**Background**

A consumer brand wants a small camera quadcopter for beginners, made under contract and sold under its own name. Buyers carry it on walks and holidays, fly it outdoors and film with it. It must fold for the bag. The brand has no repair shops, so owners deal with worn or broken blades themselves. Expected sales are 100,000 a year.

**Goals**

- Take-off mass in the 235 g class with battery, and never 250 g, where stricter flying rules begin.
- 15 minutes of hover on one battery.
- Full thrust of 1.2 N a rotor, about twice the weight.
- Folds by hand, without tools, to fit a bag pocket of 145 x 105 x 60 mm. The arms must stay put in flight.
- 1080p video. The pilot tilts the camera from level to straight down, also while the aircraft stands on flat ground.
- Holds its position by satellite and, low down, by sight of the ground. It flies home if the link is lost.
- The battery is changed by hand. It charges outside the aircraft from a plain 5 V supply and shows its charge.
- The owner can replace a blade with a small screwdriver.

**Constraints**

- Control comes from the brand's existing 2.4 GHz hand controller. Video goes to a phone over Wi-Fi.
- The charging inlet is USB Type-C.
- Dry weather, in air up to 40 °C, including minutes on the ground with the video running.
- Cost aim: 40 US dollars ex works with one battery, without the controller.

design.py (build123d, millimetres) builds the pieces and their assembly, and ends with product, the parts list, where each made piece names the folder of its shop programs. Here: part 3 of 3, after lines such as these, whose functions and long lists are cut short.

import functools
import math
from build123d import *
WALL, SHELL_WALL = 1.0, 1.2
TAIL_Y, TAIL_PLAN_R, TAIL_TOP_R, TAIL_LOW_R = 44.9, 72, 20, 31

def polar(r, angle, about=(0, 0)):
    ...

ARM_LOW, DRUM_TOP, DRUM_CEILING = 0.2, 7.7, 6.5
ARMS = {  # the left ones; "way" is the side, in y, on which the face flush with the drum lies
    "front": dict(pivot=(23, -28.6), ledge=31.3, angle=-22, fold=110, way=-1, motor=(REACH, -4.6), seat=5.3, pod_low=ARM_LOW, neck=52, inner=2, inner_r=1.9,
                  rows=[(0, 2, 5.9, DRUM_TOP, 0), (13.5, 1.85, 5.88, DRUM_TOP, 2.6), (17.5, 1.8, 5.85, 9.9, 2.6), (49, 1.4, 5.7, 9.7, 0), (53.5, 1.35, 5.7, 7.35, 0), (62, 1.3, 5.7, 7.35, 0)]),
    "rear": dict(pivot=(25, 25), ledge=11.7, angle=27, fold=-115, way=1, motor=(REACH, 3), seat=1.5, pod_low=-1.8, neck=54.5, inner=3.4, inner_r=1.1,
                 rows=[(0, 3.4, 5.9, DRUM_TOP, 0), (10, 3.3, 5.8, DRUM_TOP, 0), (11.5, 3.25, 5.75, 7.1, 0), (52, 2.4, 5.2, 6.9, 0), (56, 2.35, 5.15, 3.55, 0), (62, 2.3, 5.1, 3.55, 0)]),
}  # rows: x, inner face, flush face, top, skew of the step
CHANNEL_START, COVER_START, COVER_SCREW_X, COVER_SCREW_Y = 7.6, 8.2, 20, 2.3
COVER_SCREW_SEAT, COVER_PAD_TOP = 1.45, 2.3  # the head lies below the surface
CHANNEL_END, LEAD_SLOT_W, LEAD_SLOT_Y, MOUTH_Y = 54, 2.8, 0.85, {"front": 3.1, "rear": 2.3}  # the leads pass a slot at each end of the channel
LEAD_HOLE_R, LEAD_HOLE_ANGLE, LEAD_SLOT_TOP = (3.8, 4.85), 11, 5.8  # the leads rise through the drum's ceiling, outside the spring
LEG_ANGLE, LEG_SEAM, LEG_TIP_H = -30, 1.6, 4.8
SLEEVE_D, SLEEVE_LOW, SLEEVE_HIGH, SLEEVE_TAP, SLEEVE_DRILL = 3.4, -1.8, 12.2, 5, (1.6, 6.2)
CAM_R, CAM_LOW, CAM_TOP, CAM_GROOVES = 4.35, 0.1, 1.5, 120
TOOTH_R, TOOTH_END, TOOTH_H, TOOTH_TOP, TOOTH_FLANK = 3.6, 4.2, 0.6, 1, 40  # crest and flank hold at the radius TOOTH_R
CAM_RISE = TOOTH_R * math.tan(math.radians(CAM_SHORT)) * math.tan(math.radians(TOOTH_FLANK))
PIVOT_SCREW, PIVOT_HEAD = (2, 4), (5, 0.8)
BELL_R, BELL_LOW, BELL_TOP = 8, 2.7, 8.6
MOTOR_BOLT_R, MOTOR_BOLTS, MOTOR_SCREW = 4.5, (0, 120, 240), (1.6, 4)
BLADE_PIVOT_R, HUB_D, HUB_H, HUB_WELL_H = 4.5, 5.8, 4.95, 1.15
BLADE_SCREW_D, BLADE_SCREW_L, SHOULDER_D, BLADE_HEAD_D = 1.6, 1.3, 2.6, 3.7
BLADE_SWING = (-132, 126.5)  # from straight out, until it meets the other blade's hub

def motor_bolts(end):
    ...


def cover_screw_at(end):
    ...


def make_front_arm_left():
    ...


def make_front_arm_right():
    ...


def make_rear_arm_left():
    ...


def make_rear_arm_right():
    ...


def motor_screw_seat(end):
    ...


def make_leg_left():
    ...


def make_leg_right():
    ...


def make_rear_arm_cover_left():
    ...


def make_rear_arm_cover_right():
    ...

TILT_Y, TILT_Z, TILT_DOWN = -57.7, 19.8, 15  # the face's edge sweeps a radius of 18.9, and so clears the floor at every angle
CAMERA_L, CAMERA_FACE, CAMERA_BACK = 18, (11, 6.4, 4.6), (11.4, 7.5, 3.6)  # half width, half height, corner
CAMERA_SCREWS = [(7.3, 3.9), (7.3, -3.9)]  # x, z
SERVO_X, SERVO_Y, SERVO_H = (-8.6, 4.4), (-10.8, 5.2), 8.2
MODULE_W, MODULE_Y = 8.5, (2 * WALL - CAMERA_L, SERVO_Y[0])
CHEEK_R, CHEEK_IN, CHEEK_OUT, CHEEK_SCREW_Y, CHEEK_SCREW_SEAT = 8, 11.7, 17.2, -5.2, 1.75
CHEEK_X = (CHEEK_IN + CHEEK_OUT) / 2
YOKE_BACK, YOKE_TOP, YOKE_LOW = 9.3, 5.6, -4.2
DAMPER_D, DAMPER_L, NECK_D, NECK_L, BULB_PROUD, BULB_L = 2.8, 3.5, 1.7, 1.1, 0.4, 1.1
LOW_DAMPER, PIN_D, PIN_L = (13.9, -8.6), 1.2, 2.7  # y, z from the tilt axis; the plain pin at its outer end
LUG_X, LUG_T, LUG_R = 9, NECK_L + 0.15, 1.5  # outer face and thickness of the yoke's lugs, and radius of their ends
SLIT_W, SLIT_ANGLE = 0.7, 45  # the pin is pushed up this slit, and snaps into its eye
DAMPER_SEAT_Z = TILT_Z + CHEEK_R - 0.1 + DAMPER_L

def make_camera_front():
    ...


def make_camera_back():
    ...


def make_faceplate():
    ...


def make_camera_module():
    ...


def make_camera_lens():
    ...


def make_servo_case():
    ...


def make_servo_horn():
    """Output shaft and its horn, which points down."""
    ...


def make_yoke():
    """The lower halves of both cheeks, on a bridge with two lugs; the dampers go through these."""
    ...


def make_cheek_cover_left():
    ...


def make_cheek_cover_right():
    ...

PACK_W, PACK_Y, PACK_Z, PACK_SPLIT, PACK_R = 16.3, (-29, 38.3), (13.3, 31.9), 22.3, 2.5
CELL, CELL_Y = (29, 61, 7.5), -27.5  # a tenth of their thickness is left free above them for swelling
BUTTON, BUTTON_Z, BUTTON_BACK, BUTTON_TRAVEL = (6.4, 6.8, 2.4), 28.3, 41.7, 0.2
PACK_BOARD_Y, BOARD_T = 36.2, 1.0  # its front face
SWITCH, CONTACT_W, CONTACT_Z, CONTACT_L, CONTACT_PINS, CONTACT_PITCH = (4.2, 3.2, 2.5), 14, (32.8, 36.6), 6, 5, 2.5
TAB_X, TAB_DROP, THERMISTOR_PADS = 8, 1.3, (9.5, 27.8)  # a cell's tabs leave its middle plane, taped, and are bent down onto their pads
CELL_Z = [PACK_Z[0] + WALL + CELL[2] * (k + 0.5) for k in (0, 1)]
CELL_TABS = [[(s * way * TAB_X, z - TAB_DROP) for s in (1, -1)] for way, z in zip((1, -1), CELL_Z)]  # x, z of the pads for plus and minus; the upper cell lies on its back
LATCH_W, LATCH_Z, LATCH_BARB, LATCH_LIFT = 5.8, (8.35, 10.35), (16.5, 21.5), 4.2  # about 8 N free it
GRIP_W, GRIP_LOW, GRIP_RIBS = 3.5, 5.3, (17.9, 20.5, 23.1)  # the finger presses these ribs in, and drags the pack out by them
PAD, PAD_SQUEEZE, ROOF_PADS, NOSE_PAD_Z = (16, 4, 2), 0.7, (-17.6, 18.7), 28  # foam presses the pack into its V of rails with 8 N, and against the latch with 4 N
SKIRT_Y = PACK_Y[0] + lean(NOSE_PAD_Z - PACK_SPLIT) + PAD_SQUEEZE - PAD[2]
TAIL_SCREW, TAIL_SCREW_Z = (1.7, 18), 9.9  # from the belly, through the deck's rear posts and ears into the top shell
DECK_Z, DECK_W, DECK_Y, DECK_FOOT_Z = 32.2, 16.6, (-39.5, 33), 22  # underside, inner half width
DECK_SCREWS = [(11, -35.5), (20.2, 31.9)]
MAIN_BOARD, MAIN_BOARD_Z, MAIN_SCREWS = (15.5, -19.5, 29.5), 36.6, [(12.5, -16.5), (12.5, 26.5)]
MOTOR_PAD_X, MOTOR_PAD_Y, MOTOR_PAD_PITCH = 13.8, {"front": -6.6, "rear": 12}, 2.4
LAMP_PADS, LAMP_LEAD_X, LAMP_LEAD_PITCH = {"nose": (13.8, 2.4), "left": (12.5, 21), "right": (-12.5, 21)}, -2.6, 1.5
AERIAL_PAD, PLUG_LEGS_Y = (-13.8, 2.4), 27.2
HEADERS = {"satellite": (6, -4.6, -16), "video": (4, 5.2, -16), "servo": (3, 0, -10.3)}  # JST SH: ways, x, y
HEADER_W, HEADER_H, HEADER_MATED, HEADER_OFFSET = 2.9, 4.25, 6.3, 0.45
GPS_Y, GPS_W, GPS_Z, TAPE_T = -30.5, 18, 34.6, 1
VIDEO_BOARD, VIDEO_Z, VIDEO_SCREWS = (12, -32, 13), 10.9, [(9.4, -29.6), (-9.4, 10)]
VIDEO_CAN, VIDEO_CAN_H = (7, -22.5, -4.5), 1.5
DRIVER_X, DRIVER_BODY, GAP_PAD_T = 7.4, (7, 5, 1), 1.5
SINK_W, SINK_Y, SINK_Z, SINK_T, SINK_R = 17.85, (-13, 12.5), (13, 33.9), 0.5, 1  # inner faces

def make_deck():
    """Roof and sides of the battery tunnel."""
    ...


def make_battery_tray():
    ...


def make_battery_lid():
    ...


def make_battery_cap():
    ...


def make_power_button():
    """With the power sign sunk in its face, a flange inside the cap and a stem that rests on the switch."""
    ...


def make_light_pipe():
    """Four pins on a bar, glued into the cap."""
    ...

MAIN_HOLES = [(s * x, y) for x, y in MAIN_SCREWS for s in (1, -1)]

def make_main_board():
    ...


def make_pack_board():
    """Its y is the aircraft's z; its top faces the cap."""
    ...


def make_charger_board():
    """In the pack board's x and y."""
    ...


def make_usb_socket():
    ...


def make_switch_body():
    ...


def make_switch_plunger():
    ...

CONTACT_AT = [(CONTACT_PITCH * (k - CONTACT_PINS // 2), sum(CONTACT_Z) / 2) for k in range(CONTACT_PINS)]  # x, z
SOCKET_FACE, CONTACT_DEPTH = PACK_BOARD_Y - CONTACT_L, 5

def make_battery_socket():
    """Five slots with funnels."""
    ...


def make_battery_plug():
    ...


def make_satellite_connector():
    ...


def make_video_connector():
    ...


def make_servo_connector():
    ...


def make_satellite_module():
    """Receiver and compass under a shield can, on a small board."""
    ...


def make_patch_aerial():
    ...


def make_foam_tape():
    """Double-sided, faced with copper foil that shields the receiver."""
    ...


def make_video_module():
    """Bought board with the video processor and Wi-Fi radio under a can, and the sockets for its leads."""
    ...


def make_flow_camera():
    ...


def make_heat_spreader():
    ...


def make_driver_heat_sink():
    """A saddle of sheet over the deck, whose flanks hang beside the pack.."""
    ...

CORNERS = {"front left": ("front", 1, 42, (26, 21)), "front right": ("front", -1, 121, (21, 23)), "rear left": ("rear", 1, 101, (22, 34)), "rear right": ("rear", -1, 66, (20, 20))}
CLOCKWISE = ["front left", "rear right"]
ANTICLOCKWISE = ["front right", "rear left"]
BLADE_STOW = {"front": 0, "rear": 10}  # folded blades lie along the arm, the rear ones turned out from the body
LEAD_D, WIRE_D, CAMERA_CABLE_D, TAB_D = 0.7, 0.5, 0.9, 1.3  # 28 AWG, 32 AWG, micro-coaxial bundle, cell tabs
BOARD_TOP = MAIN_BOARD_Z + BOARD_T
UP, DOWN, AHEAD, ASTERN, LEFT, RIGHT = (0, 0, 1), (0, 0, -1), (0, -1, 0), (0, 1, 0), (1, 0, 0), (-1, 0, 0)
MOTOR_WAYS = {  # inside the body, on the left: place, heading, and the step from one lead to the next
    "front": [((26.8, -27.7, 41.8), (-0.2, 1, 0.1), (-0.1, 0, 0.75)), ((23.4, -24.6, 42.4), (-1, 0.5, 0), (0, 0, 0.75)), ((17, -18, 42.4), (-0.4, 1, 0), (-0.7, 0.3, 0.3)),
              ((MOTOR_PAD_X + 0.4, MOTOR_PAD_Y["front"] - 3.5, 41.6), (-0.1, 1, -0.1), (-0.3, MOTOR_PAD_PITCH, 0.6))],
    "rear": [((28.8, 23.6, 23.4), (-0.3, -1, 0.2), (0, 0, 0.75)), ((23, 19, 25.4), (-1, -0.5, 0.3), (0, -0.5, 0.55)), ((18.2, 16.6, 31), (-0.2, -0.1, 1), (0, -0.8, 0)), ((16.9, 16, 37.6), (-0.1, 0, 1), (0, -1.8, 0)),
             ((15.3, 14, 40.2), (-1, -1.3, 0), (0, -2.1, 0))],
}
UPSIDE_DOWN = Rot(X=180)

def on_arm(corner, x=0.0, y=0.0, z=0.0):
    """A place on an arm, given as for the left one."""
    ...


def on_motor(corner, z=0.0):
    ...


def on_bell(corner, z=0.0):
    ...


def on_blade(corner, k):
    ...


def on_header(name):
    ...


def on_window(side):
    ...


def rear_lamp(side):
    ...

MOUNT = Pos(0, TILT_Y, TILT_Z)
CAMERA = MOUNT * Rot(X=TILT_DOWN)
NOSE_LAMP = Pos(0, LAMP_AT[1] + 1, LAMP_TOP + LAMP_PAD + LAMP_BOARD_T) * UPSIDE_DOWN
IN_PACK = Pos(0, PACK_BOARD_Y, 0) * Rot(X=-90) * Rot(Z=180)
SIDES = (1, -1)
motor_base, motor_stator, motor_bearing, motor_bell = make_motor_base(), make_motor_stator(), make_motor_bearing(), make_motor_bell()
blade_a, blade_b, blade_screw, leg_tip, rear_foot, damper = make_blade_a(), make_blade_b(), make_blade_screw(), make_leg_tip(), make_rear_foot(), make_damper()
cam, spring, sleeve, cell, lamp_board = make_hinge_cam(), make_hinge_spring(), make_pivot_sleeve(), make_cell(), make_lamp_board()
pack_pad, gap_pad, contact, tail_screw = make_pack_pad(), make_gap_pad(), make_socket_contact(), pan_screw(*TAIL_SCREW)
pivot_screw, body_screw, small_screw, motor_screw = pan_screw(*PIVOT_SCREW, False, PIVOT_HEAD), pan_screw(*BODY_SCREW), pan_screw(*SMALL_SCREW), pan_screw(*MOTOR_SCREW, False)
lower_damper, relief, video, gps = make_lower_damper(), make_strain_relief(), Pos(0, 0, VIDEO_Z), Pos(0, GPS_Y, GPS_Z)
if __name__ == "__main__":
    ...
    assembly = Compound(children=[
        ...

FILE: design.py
        *[Pos(s * DECK_SCREWS[1][0], DECK_SCREWS[1][1], TAIL_SCREW_Z) * UPSIDE_DOWN * tail_screw for s in SIDES],  # Tail screw
        Location() * make_deck(),  # Deck-1
        *[Pos(s * DECK_SCREWS[0][0], DECK_SCREWS[0][1], DECK_FOOT_Z + WALL) * body_screw for s in SIDES],  # Body screw
        *[Pos(0, y, PACK_Z[1] - PAD_SQUEEZE + PAD[2]) * UPSIDE_DOWN * pack_pad for y in ROOF_PADS],  # Pack pad
        Pos(0, SKIRT_Y, NOSE_PAD_Z) * Rot(X=-90) * pack_pad,  # Pack pad-3
        Location() * make_driver_heat_sink(),  # Driver heat sink-1
        *[Pos(s * DRIVER_X, y, SINK_Z[1] + SINK_T) * gap_pad for y in MOTOR_PAD_Y.values() for s in SIDES],  # Gap pad
        Pos(0, 0, MAIN_BOARD_Z) * make_main_board(),  # Main board-1
        Location() * make_battery_plug(),  # Battery plug-1
        *[Pos(s * MOTOR_PAD_X, y, BOARD_TOP) * relief for y in MOTOR_PAD_Y.values() for s in SIDES],  # Strain relief
        on_header("satellite") * make_satellite_connector(),  # Satellite connector-1
        on_header("video") * make_video_connector(),  # Video connector-1
        on_header("servo") * make_servo_connector(),  # Servo connector-1
        *[Pos(*at, BOARD_TOP) * body_screw for at in MAIN_HOLES],  # Body screw
        gps * Pos(0, 0, -TAPE_T) * make_foam_tape(),  # Foil tape-1
        gps * make_satellite_module(),  # Satellite module-1
        gps * make_patch_aerial(),  # Patch aerial-1
        video * make_video_module(),  # Video module-1
        video * make_flow_camera(),  # Flow camera-1
        video * Pos(0, 0, -VIDEO_CAN_H) * make_heat_spreader(),  # Heat spreader-1

        on_arm("front left") * make_front_arm_left(),  # Front arm left-1
        on_arm("front right") * make_front_arm_right(),  # Front arm right-1
        on_arm("rear left") * make_rear_arm_left(),  # Rear arm left-1
        on_arm("rear right") * make_rear_arm_right(),  # Rear arm right-1
        on_arm("front left") * make_leg_left(),  # Leg left-1
        on_arm("front right") * make_leg_right(),  # Leg right-1
        on_arm("rear left") * make_rear_arm_cover_left(),  # Rear arm cover left-1
        on_arm("rear right") * make_rear_arm_cover_right(),  # Rear arm cover right-1
        *[on_arm(c, *ARMS["front"]["motor"], -ARMS["front"]["ledge"]) * Rot(Z=LEG_ANGLE * CORNERS[c][1]) * leg_tip for c in ("front left", "front right")],  # Leg tip
        *[on_arm(c, *cover_screw_at(CORNERS[c][0]), COVER_SCREW_SEAT) * UPSIDE_DOWN * small_screw for c in CORNERS],  # Small screw
        *[on_arm(c) * sleeve for c in CORNERS],  # Pivot sleeve
        *[on_arm(c, z=CAM_RISE) * Rot(Z=90) * cam for c in CORNERS],  # Hinge cam
        *[on_arm(c, z=CAM_TOP + CAM_RISE) * spring for c in CORNERS],  # Hinge spring
        *[on_arm(c, z=SLEEVE_LOW) * UPSIDE_DOWN * pivot_screw for c in CORNERS],  # Pivot screw
        *[on_motor(c) * motor_base for c in CORNERS],  # Motor base
        *[on_motor(c) * motor_stator for c in CORNERS],  # Motor stator
        *[on_motor(c, z) * motor_bearing for c in CORNERS for z in (0, 4.3)],  # Motor bearing
        *[on_bell(c) * motor_bell for c in CORNERS],  # Motor bell
        *[on_arm(c, *at, motor_screw_seat(CORNERS[c][0])) * UPSIDE_DOWN * motor_screw for c in CORNERS for at in motor_bolts(CORNERS[c][0])],  # Motor screw
        *[on_blade(c, k) * blade_a for c in CLOCKWISE for k in (0, 1)],  # Blade A
        *[on_blade(c, k) * blade_b for c in ANTICLOCKWISE for k in (0, 1)],  # Blade B
        *[on_blade(c, k) * blade_screw for c in CORNERS for k in (0, 1)],  # Blade screw

        MOUNT * make_yoke(),  # Yoke-1
        MOUNT * make_cheek_cover_left(),  # Cheek cover left-1
        MOUNT * make_cheek_cover_right(),  # Cheek cover right-1
        *[MOUNT * Pos(s * CHEEK_X, CHEEK_SCREW_Y, CHEEK_SCREW_SEAT) * small_screw for s in SIDES],  # Small screw
        *[Pos(s * CHEEK_X, TILT_Y, DAMPER_SEAT_Z - DAMPER_L) * damper for s in SIDES],  # Damper
        *[MOUNT * Pos(s * LUG_X, *LOW_DAMPER) * Rot(Y=s * 90) * lower_damper for s in SIDES],  # Lower damper
        CAMERA * make_camera_front(),  # Camera front-1
        CAMERA * make_camera_back(),  # Camera back-1
        *[CAMERA * Pos(x, WALL, z) * Rot(X=-90) * small_screw for x, z in CAMERA_SCREWS],  # Small screw
        *[video * Pos(*at, 0.8) * small_screw for at in VIDEO_SCREWS],  # Small screw
        CAMERA * Pos(0, WALL - CAMERA_L, 0) * Rot(X=90) * make_faceplate(),  # Faceplate-1
        CAMERA * make_camera_module(),  # Camera module-1
        CAMERA * make_camera_lens(),  # Camera lens-1
        CAMERA * make_servo_case(),  # Tilt servo-1
        MOUNT * make_servo_horn(),  # Servo horn-1

        Location() * make_battery_tray(),  # Battery tray-1
        Location() * make_battery_lid(),  # Battery lid-1
        Location() * make_battery_cap(),  # Battery cap-1
        *[Pos(0, CELL_Y, z) * Rot(Y=180 * k) * cell for k, z in enumerate(CELL_Z)],  # Cell
        IN_PACK * make_pack_board(),  # Pack board-1
        IN_PACK * Pos(0, 0, BOARD_T) * make_charger_board(),  # Charger board-1
        Location() * make_usb_socket(),  # USB socket-1
        Location() * make_switch_body(),  # Power switch-1
        Location() * make_switch_plunger(),  # Switch plunger-1
        Location() * make_battery_socket(),  # Battery socket-1
        *[Pos(x, SOCKET_FACE, z) * contact for x, z in CONTACT_AT],  # Socket contact
        Location() * make_power_button(),  # Power button-1
        Location() * make_light_pipe(),  # Light pipe-1
    ])

    def made(material, finish):
        return {"material": material, "finish": finish}

    SHELL, LIMB, BLACK, BLADE = "#d4d7d9 plastic", "#bfc0ca plastic", "#1b1c22 plastic", "#45454f plastic"
    MOTOR = "brushless outrunner motor 1303, 3200 KV, 0.45 ohm, 7.4 V 2.4 A, 3.6 A peak, shaft 1.5"
    SERVO = "hobby servo sub-micro 2 g, coreless, plastic gears, 5 V, 0.03 N m"
    SWITCH_UNIT = "tactile switch 4.2 x 3.2 x 2.5, surface mount, 1.6 N"
    GPS = "GNSS receiver module with compass and 15 mm patch aerial, 5 V 0.3 W"
    SOCKET_UNIT = "blade battery socket with sprung contacts, 5 ways at 2.5 mm, 8 A a way"
    LENS_UNIT = "camera module 8.5 x 8.5, 1080p, with lens, 3.3 V 0.3 W"
    pieces = {
        "Lower body": made("PC-ABS", SHELL), "Top shell": made("PC-ABS", SHELL), "Deck": made("ABS", "dark grey plastic"),
        "Nose strip": made("PC", "#2a292e plastic"), "Lamp lens": made("PC", "clear"),
        "Rear window left": made("PC", "#222226 plastic"), "Rear window right": made("PC", "#222226 plastic"),
        "Rear foot": made("TPE", "black rubber"), "Leg tip": made("TPE", "black rubber"), "Damper": made("silicone", "black rubber"), "Lower damper": made("silicone", "black rubber"),
        **{f"{name} {side}": made("PA6-GF30", LIMB) for name in ("Front arm", "Rear arm", "Leg", "Rear arm cover") for side in ("left", "right")},
        "Hinge cam": made("acetal (POM)", "white plastic"), "Hinge spring": made("spring steel", "steel"), "Pivot sleeve": made("cold-heading steel C10C", "nickel"),
        "Blade A": made("PA6", BLADE), "Blade B": made("PA6", BLADE),
        **{name: made("ABS", BLACK) for name in ("Yoke", "Cheek cover left", "Cheek cover right", "Camera front", "Camera back")},
        "Faceplate": made("acrylic", "#2b2c35 plastic"),
        **{name: made("PC-ABS", "#cbccd4 plastic") for name in ("Battery tray", "Battery lid", "Battery cap", "Power button")},
        "Light pipe": made("PC", "#55565c plastic"), "Heat spreader": made("aluminium 6063-T6", "black anodised"), "Driver heat sink": made("aluminium 1050-H14", "aluminium"),
        **{name: made("FR4", "green") for name in ("Main board", "Pack board", "Charger board", "Lamp board")},
    }
    for name, piece in pieces.items():
        piece["folder"] = name.lower().replace(" ", "_")
    tapped = lambda d, x, y, z0, z1, pitch=0.35: {"male": False, "d": d, "pitch": pitch, "from": [x, y, z0], "to": [x, y, z1]}
    pieces["Pivot sleeve"]["threads"] = [tapped(PIVOT_SCREW[0], 0, 0, SLEEVE_LOW, SLEEVE_LOW + SLEEVE_TAP, 0.4)]
    pieces |= {
        "Body screw": {"bought": "TAPPING 1.7x5"}, "Tail screw": {"bought": "TAPPING 1.7x18"}, "Small screw": {"bought": "TAPPING 1.4x4", "finish": "blackened steel"},
        "Motor screw": {"bought": "ISO7045 M1.6x4"},
        "Pivot screw": {"bought": "wafer-head machine screw M2 x 4, head 5 x 0.8, cross recess, with locking patch", "material": "steel", "finish": "zinc steel", "grams": 0.2,
                        "threads": [{"male": True, "d": PIVOT_SCREW[0], "pitch": 0.4, "from": [0, 0, 0], "to": [0, 0, -PIVOT_SCREW[1]]}]},
        "Blade screw": {"bought": "propeller shoulder screw M1.6 x 1.3, shoulder 2.6 x 4, cross recess, with locking patch", "material": "steel", "finish": "#8d8584 paint", "grams": 0.25,
                        "threads": [{"male": True, "d": BLADE_SCREW_D, "pitch": 0.35, "from": [0, 0, 0], "to": [0, 0, -BLADE_SCREW_L]}]},
        "Pack pad": {"bought": "self-adhesive microcellular urethane foam pad 16 x 4 x 2, with PET slip film", "material": "foam", "finish": "black rubber", "grams": 0.04},
        "Gap pad": {"bought": "self-adhesive thermal gap pad 7 x 5 x 1.5, silicone, 3 W/mK", "material": "silicone", "finish": "light blue rubber", "grams": 0.15},
        "Motor base": {"bought": MOTOR, "material": "aluminium", "finish": "black anodised", "grams": 1.2, "threads": [tapped(MOTOR_SCREW[0], *polar(MOTOR_BOLT_R, a), 0, 2.2) for a in MOTOR_BOLTS]},
        "Motor stator": {"bought": MOTOR, "material": "copper on silicon steel", "finish": "copper", "grams": 3},
        "Motor bearing": {"bought": MOTOR, "material": "steel", "finish": "steel", "grams": 0.15},
        "Motor bell": {"bought": MOTOR, "material": "steel", "finish": "nickel", "grams": 4.1, "threads": [tapped(BLADE_SCREW_D, s * BLADE_PIVOT_R, 0, BELL_TOP, 7) for s in SIDES]},
        "Tilt servo": {"bought": SERVO, "material": "PA6", "finish": "dark blue plastic", "grams": 2.1},
        "Servo horn": {"bought": SERVO, "material": "acetal (POM)", "finish": "white plastic", "grams": 0.15},
        "Camera module": {"bought": LENS_UNIT, "material": "PC", "finish": "#6f707a plastic", "grams": 1.4},
        "Camera lens": {"bought": LENS_UNIT, "material": "glass", "finish": "#3c4466 plastic", "grams": 0.05},
        "Video module": {"bought": "5 GHz Wi-Fi video transmitter module 24 x 45, two camera inputs, 5 V 1.5 W", "material": "FR4", "finish": "dark blue plastic", "grams": 6},
        "Flow camera": {"bought": "optical-flow camera module 6 x 6, 3.3 V 0.1 W", "material": "PC", "finish": "black plastic", "grams": 0.4},
        "Satellite module": {"bought": GPS, "material": "FR4", "finish": "tin", "grams": 2.5},
        "Patch aerial": {"bought": GPS, "material": "ceramic", "finish": "#d8c9a0 plastic", "grams": 4.5},
        "Strain relief": {"bought": "neutral-cure silicone adhesive, one bead", "material": "silicone", "finish": "white rubber", "grams": 0.03},
        "Foil tape": {"bought": "double-sided foam tape pad 16 x 16 x 1, with copper foil", "material": "foam", "finish": "copper", "grams": 0.2},
        "Cell": {"bought": "lithium polymer pouch cell 752961, 3.7 V, 1600 mAh, 15 C, with tabs 16 apart, thermistor and 15 A thermal fuse", "material": "lithium polymer", "finish": "aluminium", "grams": 32},
        "USB socket": {"bought": "USB Type-C receptacle, upright, 5.5 high, 6 pins, 5 V 3 A", "material": "stainless steel", "finish": "blackened steel", "grams": 0.5},
        "Power switch": {"bought": SWITCH_UNIT, "material": "PA6", "finish": "steel", "grams": 0.05},
        "Switch plunger": {"bought": SWITCH_UNIT, "material": "PA6", "finish": "black plastic", "grams": 0.01},
        "Battery socket": {"bought": SOCKET_UNIT, "material": "PA6", "finish": "black plastic", "grams": 0.6},
        "Socket contact": {"bought": SOCKET_UNIT, "material": "phosphor bronze", "finish": "gold", "grams": 0.025, "flexible": True},
        "Battery plug": {"bought": "blade battery plug, 5 ways at 2.5 mm, 8 A a way, right angle", "material": "PA6", "finish": "black plastic", "grams": 0.7},
        **{f"{name.title()} connector": {"bought": f"JST SH connector, {ways} ways at 1 mm, upright header with keyed plug, 1 A", "material": "PA6", "finish": "white plastic", "grams": round(0.04 * ways, 2)} for name, (ways, *_) in HEADERS.items()},
    }

    point = lambda place: [round(v, 3) for v in place.position]
    way = lambda place, v: [round(c, 4) for c in (place * Pos(v)).position - place.position]
    put = lambda copies, side, travel=30: {"put": [copies] if isinstance(copies, str) else copies, "from": side, "travel": travel}

    def leg(body, place, stations, hand=(1, 1, 1)):
        """Stations of a loom on one body, given about a place and mirrored by hand."""
        flip = lambda v: tuple(c * h for c, h in zip(v, hand))
        return [(body, point(place * Pos(flip(p))), way(place, flip(v)), way(place, flip(step))) for p, v, step in stations]

    def loom(d, colours, stations):
        """Wires that run side by side."""
        shifts = [k - (len(colours) - 1) / 2 for k in range(len(colours))]
        return [{"d": d, "finish": f"{colour} rubber", "through": [[body, [round(c + k * s, 3) for c, s in zip(p, step)], v] for body, p, v, step in stations]} for k, colour in zip(shifts, colours)]

    bodies, joints, joins, stops, followers, springs, drives, cables, arm_groups, blade_steps = {"frame": ["Lower body-1"]}, [], [], [], [], [], [], [], [], []
    stow_angles = {}

    for n, (corner, (end, side, bell_angle, swings)) in enumerate(CORNERS.items(), 1):
        arm, hand = ARMS[end], corner.split()[1]
        beam_copy, cover = f"{end.title()} arm {hand}-1", f"Leg {hand}-1" if end == "front" else f"Rear arm cover {hand}-1"
        motor = [f"Motor base-{n}", f"Motor stator-{n}", f"Motor bearing-{2 * n - 1}", f"Motor bearing-{2 * n}"]
        motor_screws, tips = [f"Motor screw-{3 * n - k}" for k in range(3)], [f"Leg tip-{n}"] * (end == "front")
        kind, group = ("A", CLOCKWISE) if corner in CLOCKWISE else ("B", ANTICLOCKWISE)
        blades, blade_screws = [f"Blade {kind}-{2 * group.index(corner) + k}" for k in (1, 2)], [f"Blade screw-{2 * n - k}" for k in (1, 0)]
        bodies |= {f"{corner} arm": [beam_copy, cover, *motor, *motor_screws, *tips, f"Small screw-{n}", f"Hinge spring-{n}"], f"{corner} cam": [f"Hinge cam-{n}"],
                   f"{corner} rotor": [f"Motor bell-{n}", *blade_screws], **{f"{corner} blade {k + 1}": [blades[k]] for k in (0, 1)}}

        swing = BLADE_SWING if kind == "A" else [-a for a in BLADE_SWING[::-1]]

        # For folding, the bell is turned across the arm and both blades are laid along it.
        turn = lambda a: (a + 180) % 360 - 180
        along = (arm["angle"] if side > 0 else 180 - arm["angle"]) + 180
        across = (along + 90 - bell_angle + 90) % 180 - 90
        stow = {f"{corner} rotor": across, **{f"{corner} blade {k + 1}": turn(along - side * BLADE_STOW[end] - bell_angle - across - 180 * k - swings[k]) for k in (0, 1)}}
        stow_angles |= stow
        fold = {"name": f"{corner} fold", "type": "hinge", "on": "frame", "moves": f"{corner} arm", "at": point(on_arm(corner)), "axis": [0, 0, side * math.copysign(1, arm["fold"])],
                "range": [0, abs(arm["fold"])], "after": dict(stow), "holds_by": [f"Hinge cam-{n}", "Lower body-1"]}
        if end == "rear":
            # a front leg passes only when the rear arm on its side is folded
            next(j for j in joints if j["name"] == f"front {hand} fold")["after"] |= {**stow, fold["name"]: abs(arm["fold"])}
        else:
            fold["lifted"] = True
        joints += [fold, {"name": f"{corner} cam", "type": "slide", "on": f"{corner} arm", "moves": f"{corner} cam", "at": point(on_arm(corner)), "axis": UP, "range": [0, round(TOOTH_H - CAM_LOW - CAM_RISE, 2)]},
                   {"name": f"{corner} rotor", "type": "hinge", "on": f"{corner} arm", "moves": f"{corner} rotor", "at": point(on_motor(corner)), "axis": UP},
                   *({"name": f"{corner} blade {k + 1}", "type": "hinge", "on": f"{corner} rotor", "moves": f"{corner} blade {k + 1}", "at": point(on_blade(corner, k)), "axis": UP, "range": [a - swings[k] for a in swing]} for k in (0, 1))]
        stops += [{"joint": f"{corner} blade {k + 1}", "at": a - swings[k], "between": [blades[k], blades[1 - k]]} for k in (0, 1) for a in swing]
        stops += [{"joint": fold["name"], "at": at, "between": [beam_copy, "Lower body-1"]} for at in fold["range"]]
        followers.append({"joint": f"{corner} cam", "between": [f"Hinge cam-{n}", "Lower body-1"], "toward": -1})
        springs.append({"copy": f"Hinge spring-{n}", "from": [f"{corner} cam", point(on_arm(corner, z=CAM_TOP + CAM_RISE))], "to": [f"{corner} arm", point(on_arm(corner, z=DRUM_CEILING))]})
        # 3200 KV gives 3 mN m an ampere above 0.2 A idle; motor, driver and leads have 0.63 ohm; 17,000 rpm is the driver's limit.
        # Hover takes 4.8 mN m at 10,500 rpm: 1.8 A and 4.4 V. 1.2 N takes 10 mN m at 15,000 rpm: 3.6 A and 7 V.
        drives.append({"joint": f"{corner} rotor", "by": [f"Motor stator-{n}", f"Motor bell-{n}"], "rated": 0.0066, "peak": 0.01, "speed": 102000, "brake": False})
        joins += [[tip, cover, "snap"] for tip in tips] + [[f"Pivot sleeve-{n}", shell, "press"] for shell in ("Lower body-1", "Top shell-1")]
        arm_groups.append({"group": f"{corner} arm", "steps": [
            {"put": [beam_copy]}, put([*motor, f"Motor bell-{n}"], UP), put(cover, DOWN), put([*motor_screws, f"Small screw-{n}"], DOWN, 12), *(put(tip, DOWN) for tip in tips)]})
        blade_steps += [put(blades, UP), put(blade_screws, UP)]

        # three phase leads: along the channel, up through the drum, round the pivot's boss to the main board
        abreast, mouth, run = (0, arm["way"] * 0.75, 0), arm["seat"] + 0.4, 3.9
        beside_boss = [((COVER_SCREW_X + s * 2, 0, run), RIGHT, (0, 0, 0.75)) for s in (1, -1)]
        channel = [*(((x, MOUTH_Y[end], mouth), RIGHT, abreast) for x in (61, CHANNEL_END)), *beside_boss, *(((x, LEAD_SLOT_Y, run), RIGHT, abreast) for x in (CHANNEL_START + 0.5, 6.8)),
                   *(((*polar(sum(LEAD_HOLE_R) / 2, LEAD_HOLE_ANGLE), z), UP, (-0.14, arm["way"] * 0.74, 0)) for z in (DRUM_CEILING, DRUM_TOP + 0.6))]
        pads = ((MOTOR_PAD_X, MOTOR_PAD_Y[end], BOARD_TOP), DOWN, (0, -arm["way"] * MOTOR_PAD_PITCH, 0))
        cables += loom(LEAD_D, ("red", "black", "white"), leg(f"{corner} arm", on_arm(corner), [((x, arm["way"] * y, z), v, step) for (x, y, z), v, step in channel], (1, side, 1)) + leg("frame", Location(), MOTOR_WAYS[end] + [pads], (side, 1, 1)))

    contacts, pack_pads, gap_pads = ([f"{name}-{k + 1}" for k in range(count)] for name, count in (("Socket contact", CONTACT_PINS), ("Pack pad", 3), ("Gap pad", 4)))
    bodies |= {"camera": ["Camera front-1", "Camera back-1", "Small screw-7", "Small screw-8", "Faceplate-1", "Camera module-1", "Camera lens-1", "Tilt servo-1"],
               "battery": ["Battery tray-1", "Battery lid-1", "Battery cap-1", "Cell-1", "Cell-2", "Pack board-1", "Charger board-1", "USB socket-1", "Power switch-1", "Battery socket-1", *contacts, "Light pipe-1"],
               "button": ["Power button-1", "Switch plunger-1"]}  # the button only rests on the plunger, and is caught by its flange
    joints += [{"name": "camera tilt", "type": "hinge", "on": "frame", "moves": "camera", "at": point(MOUNT), "axis": [1, 0, 0], "range": [-TILT_DOWN, 90 - TILT_DOWN]},
               {"name": "battery", "type": "slide", "on": "frame", "moves": "battery", "at": [0, PACK_Y[1], PACK_SPLIT], "axis": ASTERN, "range": [0, 75], "comes_out": True, "after": {"latch": LATCH_LIFT}, "holds_by": ["Battery cap-1", "Lower body-1"]},
               {"name": "button", "type": "slide", "on": "battery", "moves": "button", "at": [0, TAIL_Y, BUTTON_Z], "axis": AHEAD, "range": [0, BUTTON_TRAVEL], "holds_by": ["Switch plunger-1", "Power switch-1"]}]
    drives.append({"joint": "camera tilt", "by": ["Tilt servo-1", "Servo horn-1"], "rated": 0.01, "peak": 0.03, "speed": 40, "brake": False})
    connectors, beads = [f"{name.title()} connector-1" for name in HEADERS], [f"Strain relief-{n}" for n in (1, 2, 3, 4)]
    dampers = ["Damper-1", "Damper-2", "Lower damper-1", "Lower damper-2"]
    joins += [["Lamp lens-1", "Lower body-1", "glue"], ["Lamp board-1", "Lamp lens-1", "glue"], ["Rear window left-1", "Lower body-1", "glue"], ["Rear window right-1", "Lower body-1", "glue"],
              ["Lamp board-2", "Rear window left-1", "glue"], ["Lamp board-3", "Rear window right-1", "glue"], *([f"Rear foot-{k}", "Lower body-1", "snap"] for k in (1, 2)),
              *([part, "Main board-1", "solder"] for part in ("Battery plug-1", *connectors)), *([bead, "Main board-1", "glue"] for bead in beads), ["Foil tape-1", "Deck-1", "glue"], ["Satellite module-1", "Foil tape-1", "glue"],
              ["Flow camera-1", "Video module-1", "glue"], ["Heat spreader-1", "Video module-1", "glue"], *([copy, "Lower body-1", "snap"] for copy in dampers),
              *([copy, part, "snap"] for copy, part in zip(dampers, ("Cheek cover left-1", "Cheek cover right-1", "Yoke-1", "Yoke-1"))), ["Faceplate-1", "Camera front-1", "glue"], ["Camera lens-1", "Camera module-1", "glue"],
              ["Driver heat sink-1", "Deck-1", "glue"], *([pad, "Deck-1", "glue"] for pad in pack_pads), *([pad, "Driver heat sink-1", "glue"] for pad in gap_pads),
              # ultrasonic welds; the cells lie on thin double-sided tape
              ["Battery lid-1", "Battery tray-1", "weld"], ["Battery cap-1", "Battery tray-1", "weld"], ["Battery cap-1", "Battery lid-1", "weld"], ["Cell-1", "Battery tray-1", "glue"], ["Cell-2", "Cell-1", "glue"],
              *([part, "Pack board-1", "solder"] for part in ("Charger board-1", "USB socket-1", "Power switch-1", "Battery socket-1")), ["Light pipe-1", "Battery cap-1", "glue"]]

    # Electrics
    # VBAT: two fused cells, 7.4 V, 5 A in hover and 14 A peak, through the pack board (button, protection, thermistor) and the blade plug to four three-phase drivers; three soldered leads to each motor, 3.6 A peak.
    # VBUS: USB socket, 5 V 1.5 A, behind TVS diodes, to the charger board, which steps it up to 8.4 V and balances the cells.
    # +5V: step-down converter on the main board, 2 A: tilt servo, satellite module and video module, each by its keyed plug, and the three lamps by soldered leads. The video module feeds both cameras; the flow camera's short flat lead is left out
    # +3V3: regulator on the main board, 0.6 A: processor, inertial sensor, barometer, 2.4 GHz receiver.
    # The processor sets each driver up over I2C at every start, and reads its faults. Video goes out on 5 GHz, clear of the receiver.
    # There are no brakes or encoders. The stop button is on the hand controller: the processor then switches the four drivers off by their common line.
    inside = lambda *stations, side=1: leg("frame", Location(), stations, (side, 1, 1))
    ALONE, IN_X, IN_Y, IN_Z = (0, 0, 0), (0.55, 0, 0), (0, 0.55, 0), (0, 0, 0.55)

    def from_header(name):
        _, x, y = HEADERS[name]
        y, z = y + HEADER_OFFSET, BOARD_TOP + HEADER_MATED
        return inside(((x, y, z), UP, LEFT), ((x, y - 1.9, z + 1.9), AHEAD, LEFT))

    def through_cheek(z, step):
        """Round the corner in the left cheek, and into the hollow trunnion."""
        return leg("frame", MOUNT, [((14.1, YOKE_BACK, z), (0.1, -1, 0), step), ((14.4, 3.2, z), AHEAD, step), ((11.3, 0, z), RIGHT, step)])

    satellite_pads = (HEADERS["satellite"][1], GPS_Y + GPS_W / 2 - 0.7)
    cables += loom(WIRE_D, ("red", "black", "white", "green", "yellow", "blue"), from_header("satellite") + inside(((*satellite_pads, 41), DOWN, LEFT), ((*satellite_pads, GPS_Z + 2.8), DOWN, LEFT)))
    cables += loom(WIRE_D, ("red", "black", "white", "green"), from_header("video") + inside(
        ((10.8, -25, 41), (0.3, -1, -0.4), IN_X), ((10.8, -37.5, 39.5), AHEAD, IN_X), ((6, -42, 33), (-0.6, 0, -1), IN_X), ((1.5, -38, 18), (0, 0.25, -1), IN_X), ((1.5, VIDEO_BOARD[1] + 0.5, VIDEO_Z + 1.4), ASTERN, LEFT)))
    cables += loom(WIRE_D, ("black", "black", "dark grey"), from_header("servo") + inside(
        ((1, -20, 45.4), (0.3, -1, 0), IN_X), ((11.5, -32, 43.8), (0.2, -1, -0.1), IN_X), ((11.5, -43, 36), (0, -0.1, -1), IN_X), ((11.8, -41, 23.5), DOWN, (0.3, -0.45, 0)), ((13, -44.6, TILT_Z + 0.75), (0.4, -1, 0), IN_Z))
        + through_cheek(0.75, IN_Z) + leg("camera", CAMERA, [((SERVO_X[1], 0.5, 0.5), RIGHT, IN_Z)]))

    cables += loom(CAMERA_CABLE_D, ("black",), inside(((-3.5, VIDEO_BOARD[1] + 0.5, VIDEO_Z + 1.4), AHEAD, ALONE), ((1.5, -38.6, 14), (1, -0.25, 0.3), ALONE), ((10, -40.6, 17.2), (1, -0.4, 0.1), ALONE)) + through_cheek(-0.9, ALONE)
                   + leg("camera", CAMERA, [((7.3, -4, -0.6), AHEAD, ALONE), ((7.3, -10, 0), AHEAD, ALONE), ((MODULE_W / 2, -13, 0), RIGHT, ALONE)]))

    abreast, at_lamp = (0, LAMP_LEAD_PITCH, 0), (0, -LAMP_LEAD_PITCH, 0)  # from red to black: plus is the pad toward -y on the main board, toward +y on a lamp board
    x, y = LAMP_PADS["nose"]
    cables += loom(WIRE_D, ("red", "black"), inside(((x, y, BOARD_TOP), UP, abreast), ((13, -3, 44.2), AHEAD, IN_Z), ((14.5, -30, 44.4), AHEAD, IN_X), ((14.2, -44, 42.4), AHEAD, IN_Z), ((12, -62, 42), (-0.3, -1, -0.05), (-0.55, 0, 0)))
                   + leg("frame", NOSE_LAMP, [((LAMP_LEAD_X + 2.4, 0, -1.9), RIGHT, at_lamp), ((LAMP_LEAD_X, 0, 0), UP, at_lamp)]))
    x, y = LAMP_PADS["left"]
    for s in SIDES:
        cables += loom(WIRE_D, ("red", "black"), inside(((x, y, BOARD_TOP), UP, abreast), ((x + 2, y, BOARD_TOP + 2), LEFT, abreast), ((16.6, y, BOARD_TOP - 0.4), (0.05, 0, -1), IN_Y), ((18.1, y, 31), (0.15, 0, -1), IN_Y),
                                                        ((20, 25, 27.2), (0.3, 1, 0), IN_Z), side=s)
                       + leg("frame", rear_lamp(s), [((LAMP_LEAD_X - 1.8, -s * 0.7, -1.8), LEFT, (0, -IN_Y[1], 0)), ((LAMP_LEAD_X, 0, 0), UP, at_lamp)]))

    # quarter-wave aerials: 30 long for the 2.4 GHz receiver, 14 for the 5 GHz video module
    cables += loom(WIRE_D, ("white",), inside(((*AERIAL_PAD, BOARD_TOP), UP, ALONE), ((-13, -3, 44.4), AHEAD, ALONE), ((-13, -24, 45.3), AHEAD, ALONE)))
    cables += loom(WIRE_D, ("grey",), inside(((-8, VIDEO_BOARD[1] + 1, VIDEO_Z + 0.8), UP, ALONE), ((-6, -37.5, 23.5), (0.1, -0.5, 1), ALONE)))

    to_cell = lambda x, z, step, drop=0: leg("battery", Location(), [((x, CELL_Y + CELL[1], z + drop), (0, 1, -drop / 3), step), ((x, PACK_BOARD_Y, z), (0, 1, -drop / 3), step)])
    cables += [wire for tabs in CELL_TABS for colour, at in zip(("red", "black"), tabs) for wire in loom(TAB_D, (colour,), to_cell(*at, ALONE, TAB_DROP))]
    cables += loom(WIRE_D, ("black", "black"), to_cell(*THERMISTOR_PADS, (LAMP_LEAD_PITCH, 0, 0)))

    back = way(CAMERA, (0, 1, 0))
    order = [
        {"put": ["Lower body-1"]}, put(["Rear foot-1", "Rear foot-2"], DOWN),
        {"group": "video", "steps": [{"put": ["Video module-1"]}, put(["Flow camera-1", "Heat spreader-1"], DOWN)]}, put("@video", UP, 45), put(["Small screw-9", "Small screw-10"], UP, 45),
        put("Lamp lens-1", UP), put("Lamp board-1", UP), put("Nose strip-1", UP),
        *(step for n, hand, s in ((2, "left", 1), (3, "right", -1)) for step in (
            {"group": f"{hand} lamp", "steps": [{"put": [f"Rear window {hand}-1"]}, put(f"Lamp board-{n}", way(on_window(s), (0, 0, -1)))]}, {"put": [f"@{hand} lamp"], "path": [way(on_window(s), (0, 0, -0.5)), [0, 0, 30]]})),
        {"group": "camera", "steps": [{"put": ["Camera front-1"]}, put(["Camera module-1", "Camera lens-1"], back), put(["Tilt servo-1", "Servo horn-1"], back), put("Camera back-1", back),
                                      put(["Small screw-7", "Small screw-8"], back), put("Faceplate-1", way(CAMERA, (0, -1, 0)))]},
        # each damper is pulled in by its tail while both sides of its hole are in reach
        *({"group": f"{hand} cheek", "steps": [{"put": [f"Cheek cover {hand}-1"]}, put(f"Damper-{n}", UP, 15)]} for n, hand in ((1, "left"), (2, "right"))),
        {"group": "mount", "steps": [{"put": ["Yoke-1"]}, put("Lower damper-1", LEFT, 15), put("Lower damper-2", RIGHT, 15), put("@camera", UP), put("@left cheek", UP), put("@right cheek", UP), put(["Small screw-5", "Small screw-6"], UP)]},
        # the lower pins slide up the slits of the tabs, the mount swings up about them, and the upper tails are pulled through the chin from inside
        {"put": ["@mount"], "turn": {"at": point(MOUNT * Pos(0, *LOW_DAMPER)), "axis": [1, 0, 0], "angle": 30}, "path": [way(Rot(X=SLIT_ANGLE), (0, -8, 0)), [0, 0, -35]]},
        put([f"Hinge cam-{n}" for n in (1, 2, 3, 4)], UP), put([f"Hinge spring-{n}" for n in (1, 2, 3, 4)], UP), *arm_groups,
        # one hinge at a time: the sleeve enters the ledge before its collar loads the spring, and its screw then keeps the arm on
        *(step for n, corner in enumerate(CORNERS, 1) for step in (put(f"@{corner} arm", UP, 45), put(f"Pivot sleeve-{n}", UP), put(f"Pivot screw-{n}", DOWN, 40))),
        {"group": "deck", "steps": [{"put": ["Deck-1"]}, put(pack_pads[:2], DOWN), put(pack_pads[2], ASTERN, 6), put("Driver heat sink-1", UP), put(gap_pads, UP)]},
        put("@deck", UP, 40), put(["Body screw-5", "Body screw-6"], UP),
        {"group": "main board", "steps": [{"put": ["Main board-1"]}, put("Battery plug-1", DOWN), put(connectors, UP)]}, put("@main board", UP), put([f"Body screw-{k}" for k in (7, 8, 9, 10)], UP),
        put(beads, UP), put("Foil tape-1", UP), put(["Satellite module-1", "Patch aerial-1"], UP),
        put("Top shell-1", UP, 40), put([*(f"Body screw-{k}" for k in (1, 2, 3, 4)), "Tail screw-1", "Tail screw-2"], DOWN, 40), *blade_steps,
        {"group": "pack board", "steps": [{"put": ["Pack board-1"]}, put(["Charger board-1", "USB socket-1"], ASTERN), put(["Power switch-1", "Switch plunger-1"], ASTERN), put(["Battery socket-1", *contacts], AHEAD)]},
        {"group": "cap", "steps": [{"put": ["Battery cap-1"]}, put(["Light pipe-1", "Power button-1"], AHEAD)]},
        # the cells' tabs are soldered to the board before the three go into the tray together
        {"group": "battery", "steps": [{"put": ["Battery tray-1"]}, put("Cell-1", UP), put("Cell-2", UP), put("@pack board", UP), put("Battery lid-1", UP), put("@cap", ASTERN)]},
        put("@battery", ASTERN, 85),
    ]
    spin = lambda turns: {f"{c} rotor": 360 * turns * (-1 if c in CLOCKWISE else 1) for c in CORNERS}
    folds = lambda end: {f"{end} {hand} fold": abs(ARMS[end]["fold"]) for hand in ("left", "right")}

    product = {
        "name": "Folding GPS camera quadcopter", "yearly": 100000, "balances": True,
        "pieces": pieces, "bodies": bodies, "joins": joins, "joints": joints, "stops": stops, "followers": followers, "springs": springs, "drives": drives, "cables": cables, "order": order,
        "limbs": [{"name": "latch", "of": "Battery cap-1", "box": [[-LATCH_W - 0.5, LATCH_BARB[0] - 1, GRIP_LOW - 0.5], [LATCH_W + 0.5, PACK_Y[1] - 0.3, LATCH_Z[1] + 0.5]], "at": [0, PACK_Y[1] - 0.3, sum(LATCH_Z) / 2], "axis": [-1, 0, 0], "range": [0, LATCH_LIFT]}],
        "tools": [{"on": "Camera lens-1", "at": point(CAMERA * Pos(0, -CAMERA_L, 0)), "payload_kg": 0}],
        "show": [{"move": {**spin(2), **{f"{c} blade {k + 1}": -CORNERS[c][3][k] for c in CORNERS for k in (0, 1)}, "camera tilt": -TILT_DOWN}, "seconds": 1.2, "steady": True}, {"move": {**spin(5), "camera tilt": 90 - TILT_DOWN}, "seconds": 1.5, "steady": True},
                 {"move": {**{name: angle + spin(6).get(name, 0) for name, angle in stow_angles.items()}, "camera tilt": 0}, "seconds": 1}, {"move": folds("rear"), "seconds": 1.2}, {"move": folds("front"), "seconds": 1.2}],
        # mass with the battery; draw and flight time in hover; full thrust of twice the weight
        "spec": {"grams": 235, "volts": 7.4, "watts": 37, "run_hours": 0.25, "loads": [{"on": f"Motor base-{n}", "newtons": 1.2, "way": UP} for n in (1, 2, 3, 4)]},
    }
